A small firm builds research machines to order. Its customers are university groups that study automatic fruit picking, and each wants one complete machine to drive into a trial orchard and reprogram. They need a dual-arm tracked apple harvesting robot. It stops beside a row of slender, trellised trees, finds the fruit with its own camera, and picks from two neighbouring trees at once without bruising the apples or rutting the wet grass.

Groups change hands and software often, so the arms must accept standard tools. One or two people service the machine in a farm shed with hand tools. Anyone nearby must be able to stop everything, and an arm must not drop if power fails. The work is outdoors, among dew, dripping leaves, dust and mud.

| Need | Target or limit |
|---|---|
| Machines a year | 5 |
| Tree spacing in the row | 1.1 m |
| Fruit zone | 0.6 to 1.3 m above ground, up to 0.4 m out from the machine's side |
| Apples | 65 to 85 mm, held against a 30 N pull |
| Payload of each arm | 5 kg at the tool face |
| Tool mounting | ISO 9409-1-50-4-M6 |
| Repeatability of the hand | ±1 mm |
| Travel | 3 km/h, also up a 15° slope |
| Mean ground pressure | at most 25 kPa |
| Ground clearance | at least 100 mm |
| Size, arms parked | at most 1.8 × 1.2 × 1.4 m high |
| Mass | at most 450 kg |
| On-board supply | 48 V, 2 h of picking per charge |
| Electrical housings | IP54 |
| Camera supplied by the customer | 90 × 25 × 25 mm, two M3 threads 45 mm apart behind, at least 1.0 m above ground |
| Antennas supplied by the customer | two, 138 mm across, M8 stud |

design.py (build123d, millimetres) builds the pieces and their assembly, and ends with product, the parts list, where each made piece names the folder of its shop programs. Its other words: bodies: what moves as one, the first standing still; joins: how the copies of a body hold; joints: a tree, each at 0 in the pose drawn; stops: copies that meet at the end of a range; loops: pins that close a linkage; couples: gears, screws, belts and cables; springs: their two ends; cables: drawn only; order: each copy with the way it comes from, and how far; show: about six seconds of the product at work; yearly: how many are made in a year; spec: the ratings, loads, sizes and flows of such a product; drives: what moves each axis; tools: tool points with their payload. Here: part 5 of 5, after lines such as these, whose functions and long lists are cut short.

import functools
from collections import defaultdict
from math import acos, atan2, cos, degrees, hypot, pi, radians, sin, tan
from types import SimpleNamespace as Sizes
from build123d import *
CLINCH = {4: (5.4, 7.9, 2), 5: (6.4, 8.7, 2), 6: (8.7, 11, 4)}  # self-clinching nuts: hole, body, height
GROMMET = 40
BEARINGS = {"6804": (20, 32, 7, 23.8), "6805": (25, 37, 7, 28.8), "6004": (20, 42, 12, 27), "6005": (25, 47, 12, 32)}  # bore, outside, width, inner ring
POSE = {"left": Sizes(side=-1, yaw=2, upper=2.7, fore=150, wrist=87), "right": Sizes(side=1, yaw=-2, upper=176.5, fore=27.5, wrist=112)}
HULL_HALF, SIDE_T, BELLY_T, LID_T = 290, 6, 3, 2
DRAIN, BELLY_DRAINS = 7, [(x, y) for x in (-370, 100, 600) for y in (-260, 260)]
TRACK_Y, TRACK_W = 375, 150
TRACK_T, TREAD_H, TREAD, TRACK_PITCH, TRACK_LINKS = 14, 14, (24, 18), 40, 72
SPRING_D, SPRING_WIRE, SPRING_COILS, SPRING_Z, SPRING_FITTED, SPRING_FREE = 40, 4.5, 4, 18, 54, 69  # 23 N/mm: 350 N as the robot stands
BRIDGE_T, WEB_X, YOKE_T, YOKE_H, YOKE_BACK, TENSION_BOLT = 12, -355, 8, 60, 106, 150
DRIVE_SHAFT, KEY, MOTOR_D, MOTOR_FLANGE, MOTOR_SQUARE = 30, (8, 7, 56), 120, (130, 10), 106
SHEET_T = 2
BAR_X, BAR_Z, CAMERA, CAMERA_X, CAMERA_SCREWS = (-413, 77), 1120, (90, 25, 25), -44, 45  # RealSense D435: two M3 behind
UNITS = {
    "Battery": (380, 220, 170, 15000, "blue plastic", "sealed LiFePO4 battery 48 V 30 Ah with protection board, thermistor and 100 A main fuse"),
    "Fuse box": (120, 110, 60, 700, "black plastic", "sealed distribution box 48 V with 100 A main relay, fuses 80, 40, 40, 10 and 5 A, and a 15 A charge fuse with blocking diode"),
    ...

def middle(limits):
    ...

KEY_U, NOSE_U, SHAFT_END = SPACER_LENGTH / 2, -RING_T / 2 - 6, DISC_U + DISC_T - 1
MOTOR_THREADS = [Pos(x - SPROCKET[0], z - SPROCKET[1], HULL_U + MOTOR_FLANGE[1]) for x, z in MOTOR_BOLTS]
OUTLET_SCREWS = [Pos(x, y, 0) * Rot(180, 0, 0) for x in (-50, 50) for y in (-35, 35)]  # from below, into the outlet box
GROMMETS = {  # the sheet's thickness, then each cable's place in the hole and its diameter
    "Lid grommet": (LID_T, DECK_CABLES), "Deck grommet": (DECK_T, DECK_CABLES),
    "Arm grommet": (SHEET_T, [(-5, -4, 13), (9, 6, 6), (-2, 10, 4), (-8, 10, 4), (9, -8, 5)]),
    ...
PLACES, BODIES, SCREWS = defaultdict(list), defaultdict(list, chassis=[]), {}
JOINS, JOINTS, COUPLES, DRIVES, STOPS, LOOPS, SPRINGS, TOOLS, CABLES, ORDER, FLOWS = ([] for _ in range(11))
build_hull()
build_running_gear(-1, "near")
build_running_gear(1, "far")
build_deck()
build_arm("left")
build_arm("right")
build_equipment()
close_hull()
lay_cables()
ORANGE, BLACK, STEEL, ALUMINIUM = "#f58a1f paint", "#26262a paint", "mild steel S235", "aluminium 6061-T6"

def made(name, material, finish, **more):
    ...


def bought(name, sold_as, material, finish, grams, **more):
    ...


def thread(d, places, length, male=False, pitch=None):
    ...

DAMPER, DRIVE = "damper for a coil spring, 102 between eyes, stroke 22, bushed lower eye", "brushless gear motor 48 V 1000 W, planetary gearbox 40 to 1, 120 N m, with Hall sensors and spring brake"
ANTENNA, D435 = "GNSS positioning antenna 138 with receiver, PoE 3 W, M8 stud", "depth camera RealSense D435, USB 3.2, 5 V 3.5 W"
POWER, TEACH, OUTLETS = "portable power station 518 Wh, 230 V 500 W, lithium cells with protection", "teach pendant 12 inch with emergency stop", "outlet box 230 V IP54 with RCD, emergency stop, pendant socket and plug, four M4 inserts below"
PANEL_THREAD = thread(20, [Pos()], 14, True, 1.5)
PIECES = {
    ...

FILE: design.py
    **{k: v for name in ("Hull side", "Hull doubler", "Hull belly", "Hull ledge", "Hull lid", "Nose cover", "Tail cover", "Weld lug", "Deck rail", "Rail pillar", "Swing plate", "Rocker plate", "Fork plate",
                         "Fork bridge", "Fork web", "Fork foot", "Tension yoke", "Control box leg", "Control box bar", "Mast doubler", "Antenna arm") for k, v in made(name, STEEL, BLACK).items()},
    **{k: v for name in ("Cabinet hood", "Cabinet front", "Cabinet back", "Control box tray", "Control box top", "Control box front", "Control box back")
       for k, v in made(name, "steel DC01", "#303034 paint").items()},
    **{k: v for name in ("Pivot pin", "Roller stub", "Wheel axle", "Idler spindle", "Idler spacer", "Sprocket hub", "Strut post") for k, v in made(name, "steel C45", "blackened steel").items()},
    **{k: v for name in ("Pivot hub", "Pivot cap", "Wheel hub", "Wheel cap", "Sprocket spacer", "Road wheel", "Return roller", "Idler") for k, v in made(name, ALUMINIUM, "#48484c paint").items()},
    **made("Roller spacer", ALUMINIUM, "aluminium"),
    **{k: v for name in ("Air box front", "Air box back", "Air box end", "Air box foot", "Air box lid", "Air box skirt") for k, v in made(name, "plywood", "#d2a565 paint").items()},
    **made("Sprocket outer disc", ALUMINIUM, "#403e40 paint"), **made("Sprocket inner disc", ALUMINIUM, "#403e40 paint"), **made("Sprocket ring", "wear steel 450 HB", BLACK),
    **made("Deck", ALUMINIUM, "#5c5854 paint"), **made("Cabinet hatch", "steel DC01", "#f03c24 paint"), **made("Strut spring", "spring steel", "#d8d8d4 paint"),
    **made("Rear strut spring", "spring steel", "#d8d8d4 paint"),
    **made("Mast", "aluminium 6063-T6", "aluminium"), **made("Mast foot", ALUMINIUM, "aluminium"), **made("Crossbar", "aluminium 6063-T6", "white paint"),
    **made("Camera bracket", "PA12", "#d8d0c8 plastic"), **made("Antenna post", ALUMINIUM, "aluminium"), **made("Mast clamp", ALUMINIUM, "aluminium"),
    **bought("Track", f"rubber track {TRACK_W} x {TRACK_PITCH} x {TRACK_LINKS}, endless, with steel cord", "rubber NR", "#403e3a rubber", 11500),
    **bought("Gear motor", DRIVE, "steel and aluminium", "black paint", 9500, threads=thread(8, MOTOR_THREADS, MOTOR_FLANGE[1])),
    **bought("Gear motor shaft", DRIVE, "alloy steel", "bright steel", 950, threads=thread(10, [Pos(0, 0, SHAFT_END)], 26)),
    **bought("Drive key", "parallel key DIN 6885 A 8 x 7 x 56", "steel C45", "bright steel", 24),
    **bought("Damper rod", DAMPER, "steel", "zinc steel", 110), **bought("Damper body", DAMPER, "steel", "#c8bc9c zinc steel", 170, threads=thread(26, [Pos(0, 0, SPRING_Z + SPRING_FITTED + 6)], 16, True, 1.5)),
    **bought("Damper collar", "spring seat ring M26 x 1.5", "steel", "#c8bc9c zinc steel", 25, threads=thread(26, [Pos(0, 0, 6)], 6, pitch=1.5)),
    **bought("Pivot bush", "flanged sintered bush 25 x 32 x 20, flange 39 x 3.5", "sintered bronze", "bronze", 50),
    **bought("Retaining washer", "large washer 8.4 x 34 x 3", "steel", "zinc steel", 20), **bought("Strut washer", "large washer ISO 7093 M6", "steel", "zinc steel", 3),
    **bought("Sprocket washer", "large washer 10.5 x 36 x 3", "steel", "zinc steel", 22), **bought("Eye sleeve", "ground spacer sleeve 8.2 x 12 x 42", "hardened steel", "bright steel", 20),
    **bought("Earth tag", "toothed crimp ring terminal M5, 1.5-2.5 mm2", "copper, tinned", "tin", 1), **bought("Port plug", "rubber blanking plug 44 x 14", "rubber EPDM", "#a8a098 rubber", 5),
    **bought("Cable gland", "nylon gland M20 x 1.5 with long thread, tightened on a 10 mm cable", "PA6", "black plastic", 12, threads=PANEL_THREAD),
    **bought("Charge socket", "charging socket M20, 3 poles, 60 V 15 A, keyed, with cap", "brass", "nickel", 45, threads=PANEL_THREAD),
    **bought("Receiver antenna", "2.4 GHz puck antenna, M20 neck", "ASA", "black plastic", 40, threads=PANEL_THREAD),
    **bought("Key switch", "panel key switch 22 mm, 2 positions, maintained, round contact block with 1 NO", "PA6", "black plastic", 55, threads=thread(22, [Pos()], 16, True, 1.5)),
    **{k: v for name, (sheet, cables) in GROMMETS.items() for k, v in
       bought(name, f"slit rubber grommet IP54, groove {GROMMET} x {sheet}, bored for cables of {', '.join(str(d) for *_, d in cables)}", "rubber EPDM", "black rubber", 9 if sheet == SHEET_T else 19).items()},
    **bought("Hull drain valve", f"rubber drain valve IP54 for a {DRAIN} hole in {BELLY_T} sheet", "rubber EPDM", "black rubber", 0.3),
    **bought("Box drain valve", f"rubber drain valve IP54 for a {DRAIN} hole in {SHEET_T} sheet", "rubber EPDM", "black rubber", 0.3),
    **{f"Clinch nut M{size}": {"bought": f"CLINCH M{size}"} for size in CLINCH},
    "Lock nut M8": {"bought": "ISO7040 M8"}, "Tension bolt": {"bought": f"ISO4017 M12x{TENSION_BOLT}"}, "Nut M12": {"bought": "ISO4032 M12"}, "Thin nut M20": {"bought": "ISO4035 M20"},
    **{f"Bearing {size} {ring} ring": {"bought": f"BEARING {size}"} for size in BEARINGS for ring in ("inner", "outer")},
    **{name: {"bought": f"{standard} M{d:g}x{length}", "finish": ORANGE if "Painted" in name else "blackened steel" if standard == "ISO10642" else "zinc steel"}
       for name, (standard, d, length) in SCREWS.items()},
    **{k: v for name, (*_, grams, finish, sold_as) in UNITS.items() for k, v in bought(name, sold_as, "electronics in a case", finish, grams).items()},
    **bought("Work lamp", "LED work lamp 48 V 10 W", "aluminium", "#1f6f86 paint", 160),
    **bought("Stop button", "emergency stop switch, low mushroom head 40, round contact block with 2 NC, for a 22 hole", "PA6", "#d8483c plastic", 60, threads=thread(22, [Pos()], 16, True, 1.5)),
    **bought("Filter fan", "louvred filter fan 60 mm, IP54, 48 V 2 W", "ABS", "#c8c4b4 plastic", 90), **bought("Exit filter", "louvred exit filter 60 mm, IP54", "ABS", "#c8c4b4 plastic", 30),
    **bought("Tilt sensor", "inertial sensor, USB, 5 V", "aluminium", "black paint", 25),
    **bought("Depth camera", D435, "aluminium", "aluminium", 66, threads=thread(3, [Pos(x * CAMERA_SCREWS / 2, 0, 0) * Rot(180, 0, 0) for x in (-1, 1)], 5)),
    **bought("Depth camera glass", D435, "glass", "black", 6),
    **bought("Antenna base", ANTENNA, "aluminium", "#55565a paint", 280, threads=thread(8, [Pos()], 12, True)), **bought("Antenna seal", ANTENNA, "silicone", "#e8603c rubber", 8),
    **bought("Antenna dome", ANTENNA, "ASA", "white plastic", 90), **bought("Laptop", "laptop computer 15.6 inch with its battery", "ABS and aluminium", "#383638 plastic", 2400),
    **bought("Power station", POWER, "ABS", "#3a3a40 plastic", 5900), **bought("Power station panel", POWER, "ABS", "#ff5a30 plastic", 50),
    **bought("Teach pendant", TEACH, "ABS", "#e0581c plastic", 1100), **bought("Teach pendant face", TEACH, "ABS and glass", "#2a2a2e plastic", 480),
    **bought("Pendant stop button", TEACH, "PA6", "#e02a28 plastic", 20), **bought("Outlet box", OUTLETS, "ABS", "#e0581c plastic", 420, threads=thread(4, OUTLET_SCREWS, 8)),
    **bought("Outlet box lid", OUTLETS, "ABS", "#2a2a2e plastic", 90), **bought("Outlet stop button", OUTLETS, "PA6", "#e02a28 plastic", 20),
    **bought("Outlet plug", OUTLETS, "aluminium", "aluminium", 40),
}


def arms_at(*angles):
    """Both arms in mirrored poses, given as the left arm's angles from upright."""
    moves = {}
    for joint in JOINTS:
        label, _, axis = joint["name"].partition(" J")
        if axis.isdigit():
            moves[joint["name"]] = round(middle(joint["range"]) - POSE[label].side * angles[int(axis) - 1], 1)
    return moves


SHOW = [
    {"move": {"near sprocket": 180, "far sprocket": 180}, "seconds": 0.8},  # up to the tree
    {"move": arms_at(0, 0, -100, -100, -90, 0), "seconds": 1.2},  # unfold
    {"move": arms_at(80, -10, -105, -95, -55, -60), "seconds": 1.2},  # ready, hands toward the row
    {"move": arms_at(75, 35, -30, -65, -75, -60), "seconds": 1},  # reach the apples
    {"move": arms_at(75, 35, -30, -65, -75, 120), "seconds": 0.8},  # twist them off
    {"move": arms_at(100, 20, -110, -40, -90, 0), "seconds": 1.2},  # draw back and let go
]

product = {
    "name": "Dual-arm tracked apple harvesting robot",
    "yearly": 5,
    "pieces": PIECES,
    "bodies": dict(BODIES),
    "joins": JOINS,
    "joints": JOINTS,
    "stops": STOPS,
    "loops": LOOPS,
    "couples": COUPLES,
    "springs": SPRINGS,
    "drives": DRIVES,
    "tools": TOOLS,
    # Rails: the battery gives 48 V, 100 A fused, to the fuse box, whose main relay the key switch closes. The charge socket reaches it behind a 15 A fuse and a diode, so its pins are dead.
    #   80 A: through the contactor to the track driver, which feeds each gear motor (phases, Hall sensors, brake) with 50 A at most, and the work lamp and the hull's fans. 5 A: the receiver and the contactor's coil.
    #   2 x 40 A: through the deck to both arm supplies; each gives 48 V, 25 A (40 A for 5 s) to its arm controller, about 200 W while picking. The tracks stand still while the arms work.
    #   10 A: the regulator, which gives 24 V, 10 A to the network switch (PoE to both antennas) and the air controller, which switches the vacuum pump and the valve block.
    # The power station feeds only the laptop and, with 230 V behind an RCD, the outlet box; no mains enters hull, cabinet or control box. Deck, hood and control box are bonded by earth wires.
    # From each controller 48 V and CAN run through the foot connector and the hollow joints to six drive boards. A large joint draws 11 A at its rating and 16 A at peak, a small one 1.3 and 3.4;
    #   the controller keeps their sum within its supply. Two XT30 leads side by side (30 A, 60 peak) link the large boards; the third feeds the wrist through an 8 A slow fuse.
    #   Each board drives its motor (18 A at peak on two Mini-Fit contacts a phase, or 4.4 A), powers its brake solenoid, and reads the motor's ring below it and the output's magnet above it.
    #   Each controller feeds the fan of its cabinet or box. An arm's CAN bus ends in 120 ohms at both ends: in the controller, and on J6's board, whose solder jumper alone is closed.
    # One two-channel loop joins the stop buttons on tail, cabinet, pendant and outlet box and the radio receiver's stop relays. Each makes all drives brake to rest, and 0.5 s later opens the contactor and those of both arm controllers;
    #   all brakes close. If power fails at speed, the pins fall in at once and the stars slip in their clutches.
    # The laptop: Ethernet to the switch, which links controllers, valve block and antennas (six of its eight ports); USB, 5 V to camera and tilt sensor; RS232 to the air controller.
    #   It steers the tracks through the second CAN port of the cabinet's arm controller; the radio receiver overrides it. Each cup's valve stays open only if its sensor finds a seal.
    "cables": CABLES,
    "order": ORDER,  # every screw of the running gear and of the arms goes in with medium thread locker
    "show": SHOW,
    "spec": {"grams": 350000, "volts": 48, "flows": FLOWS},
}
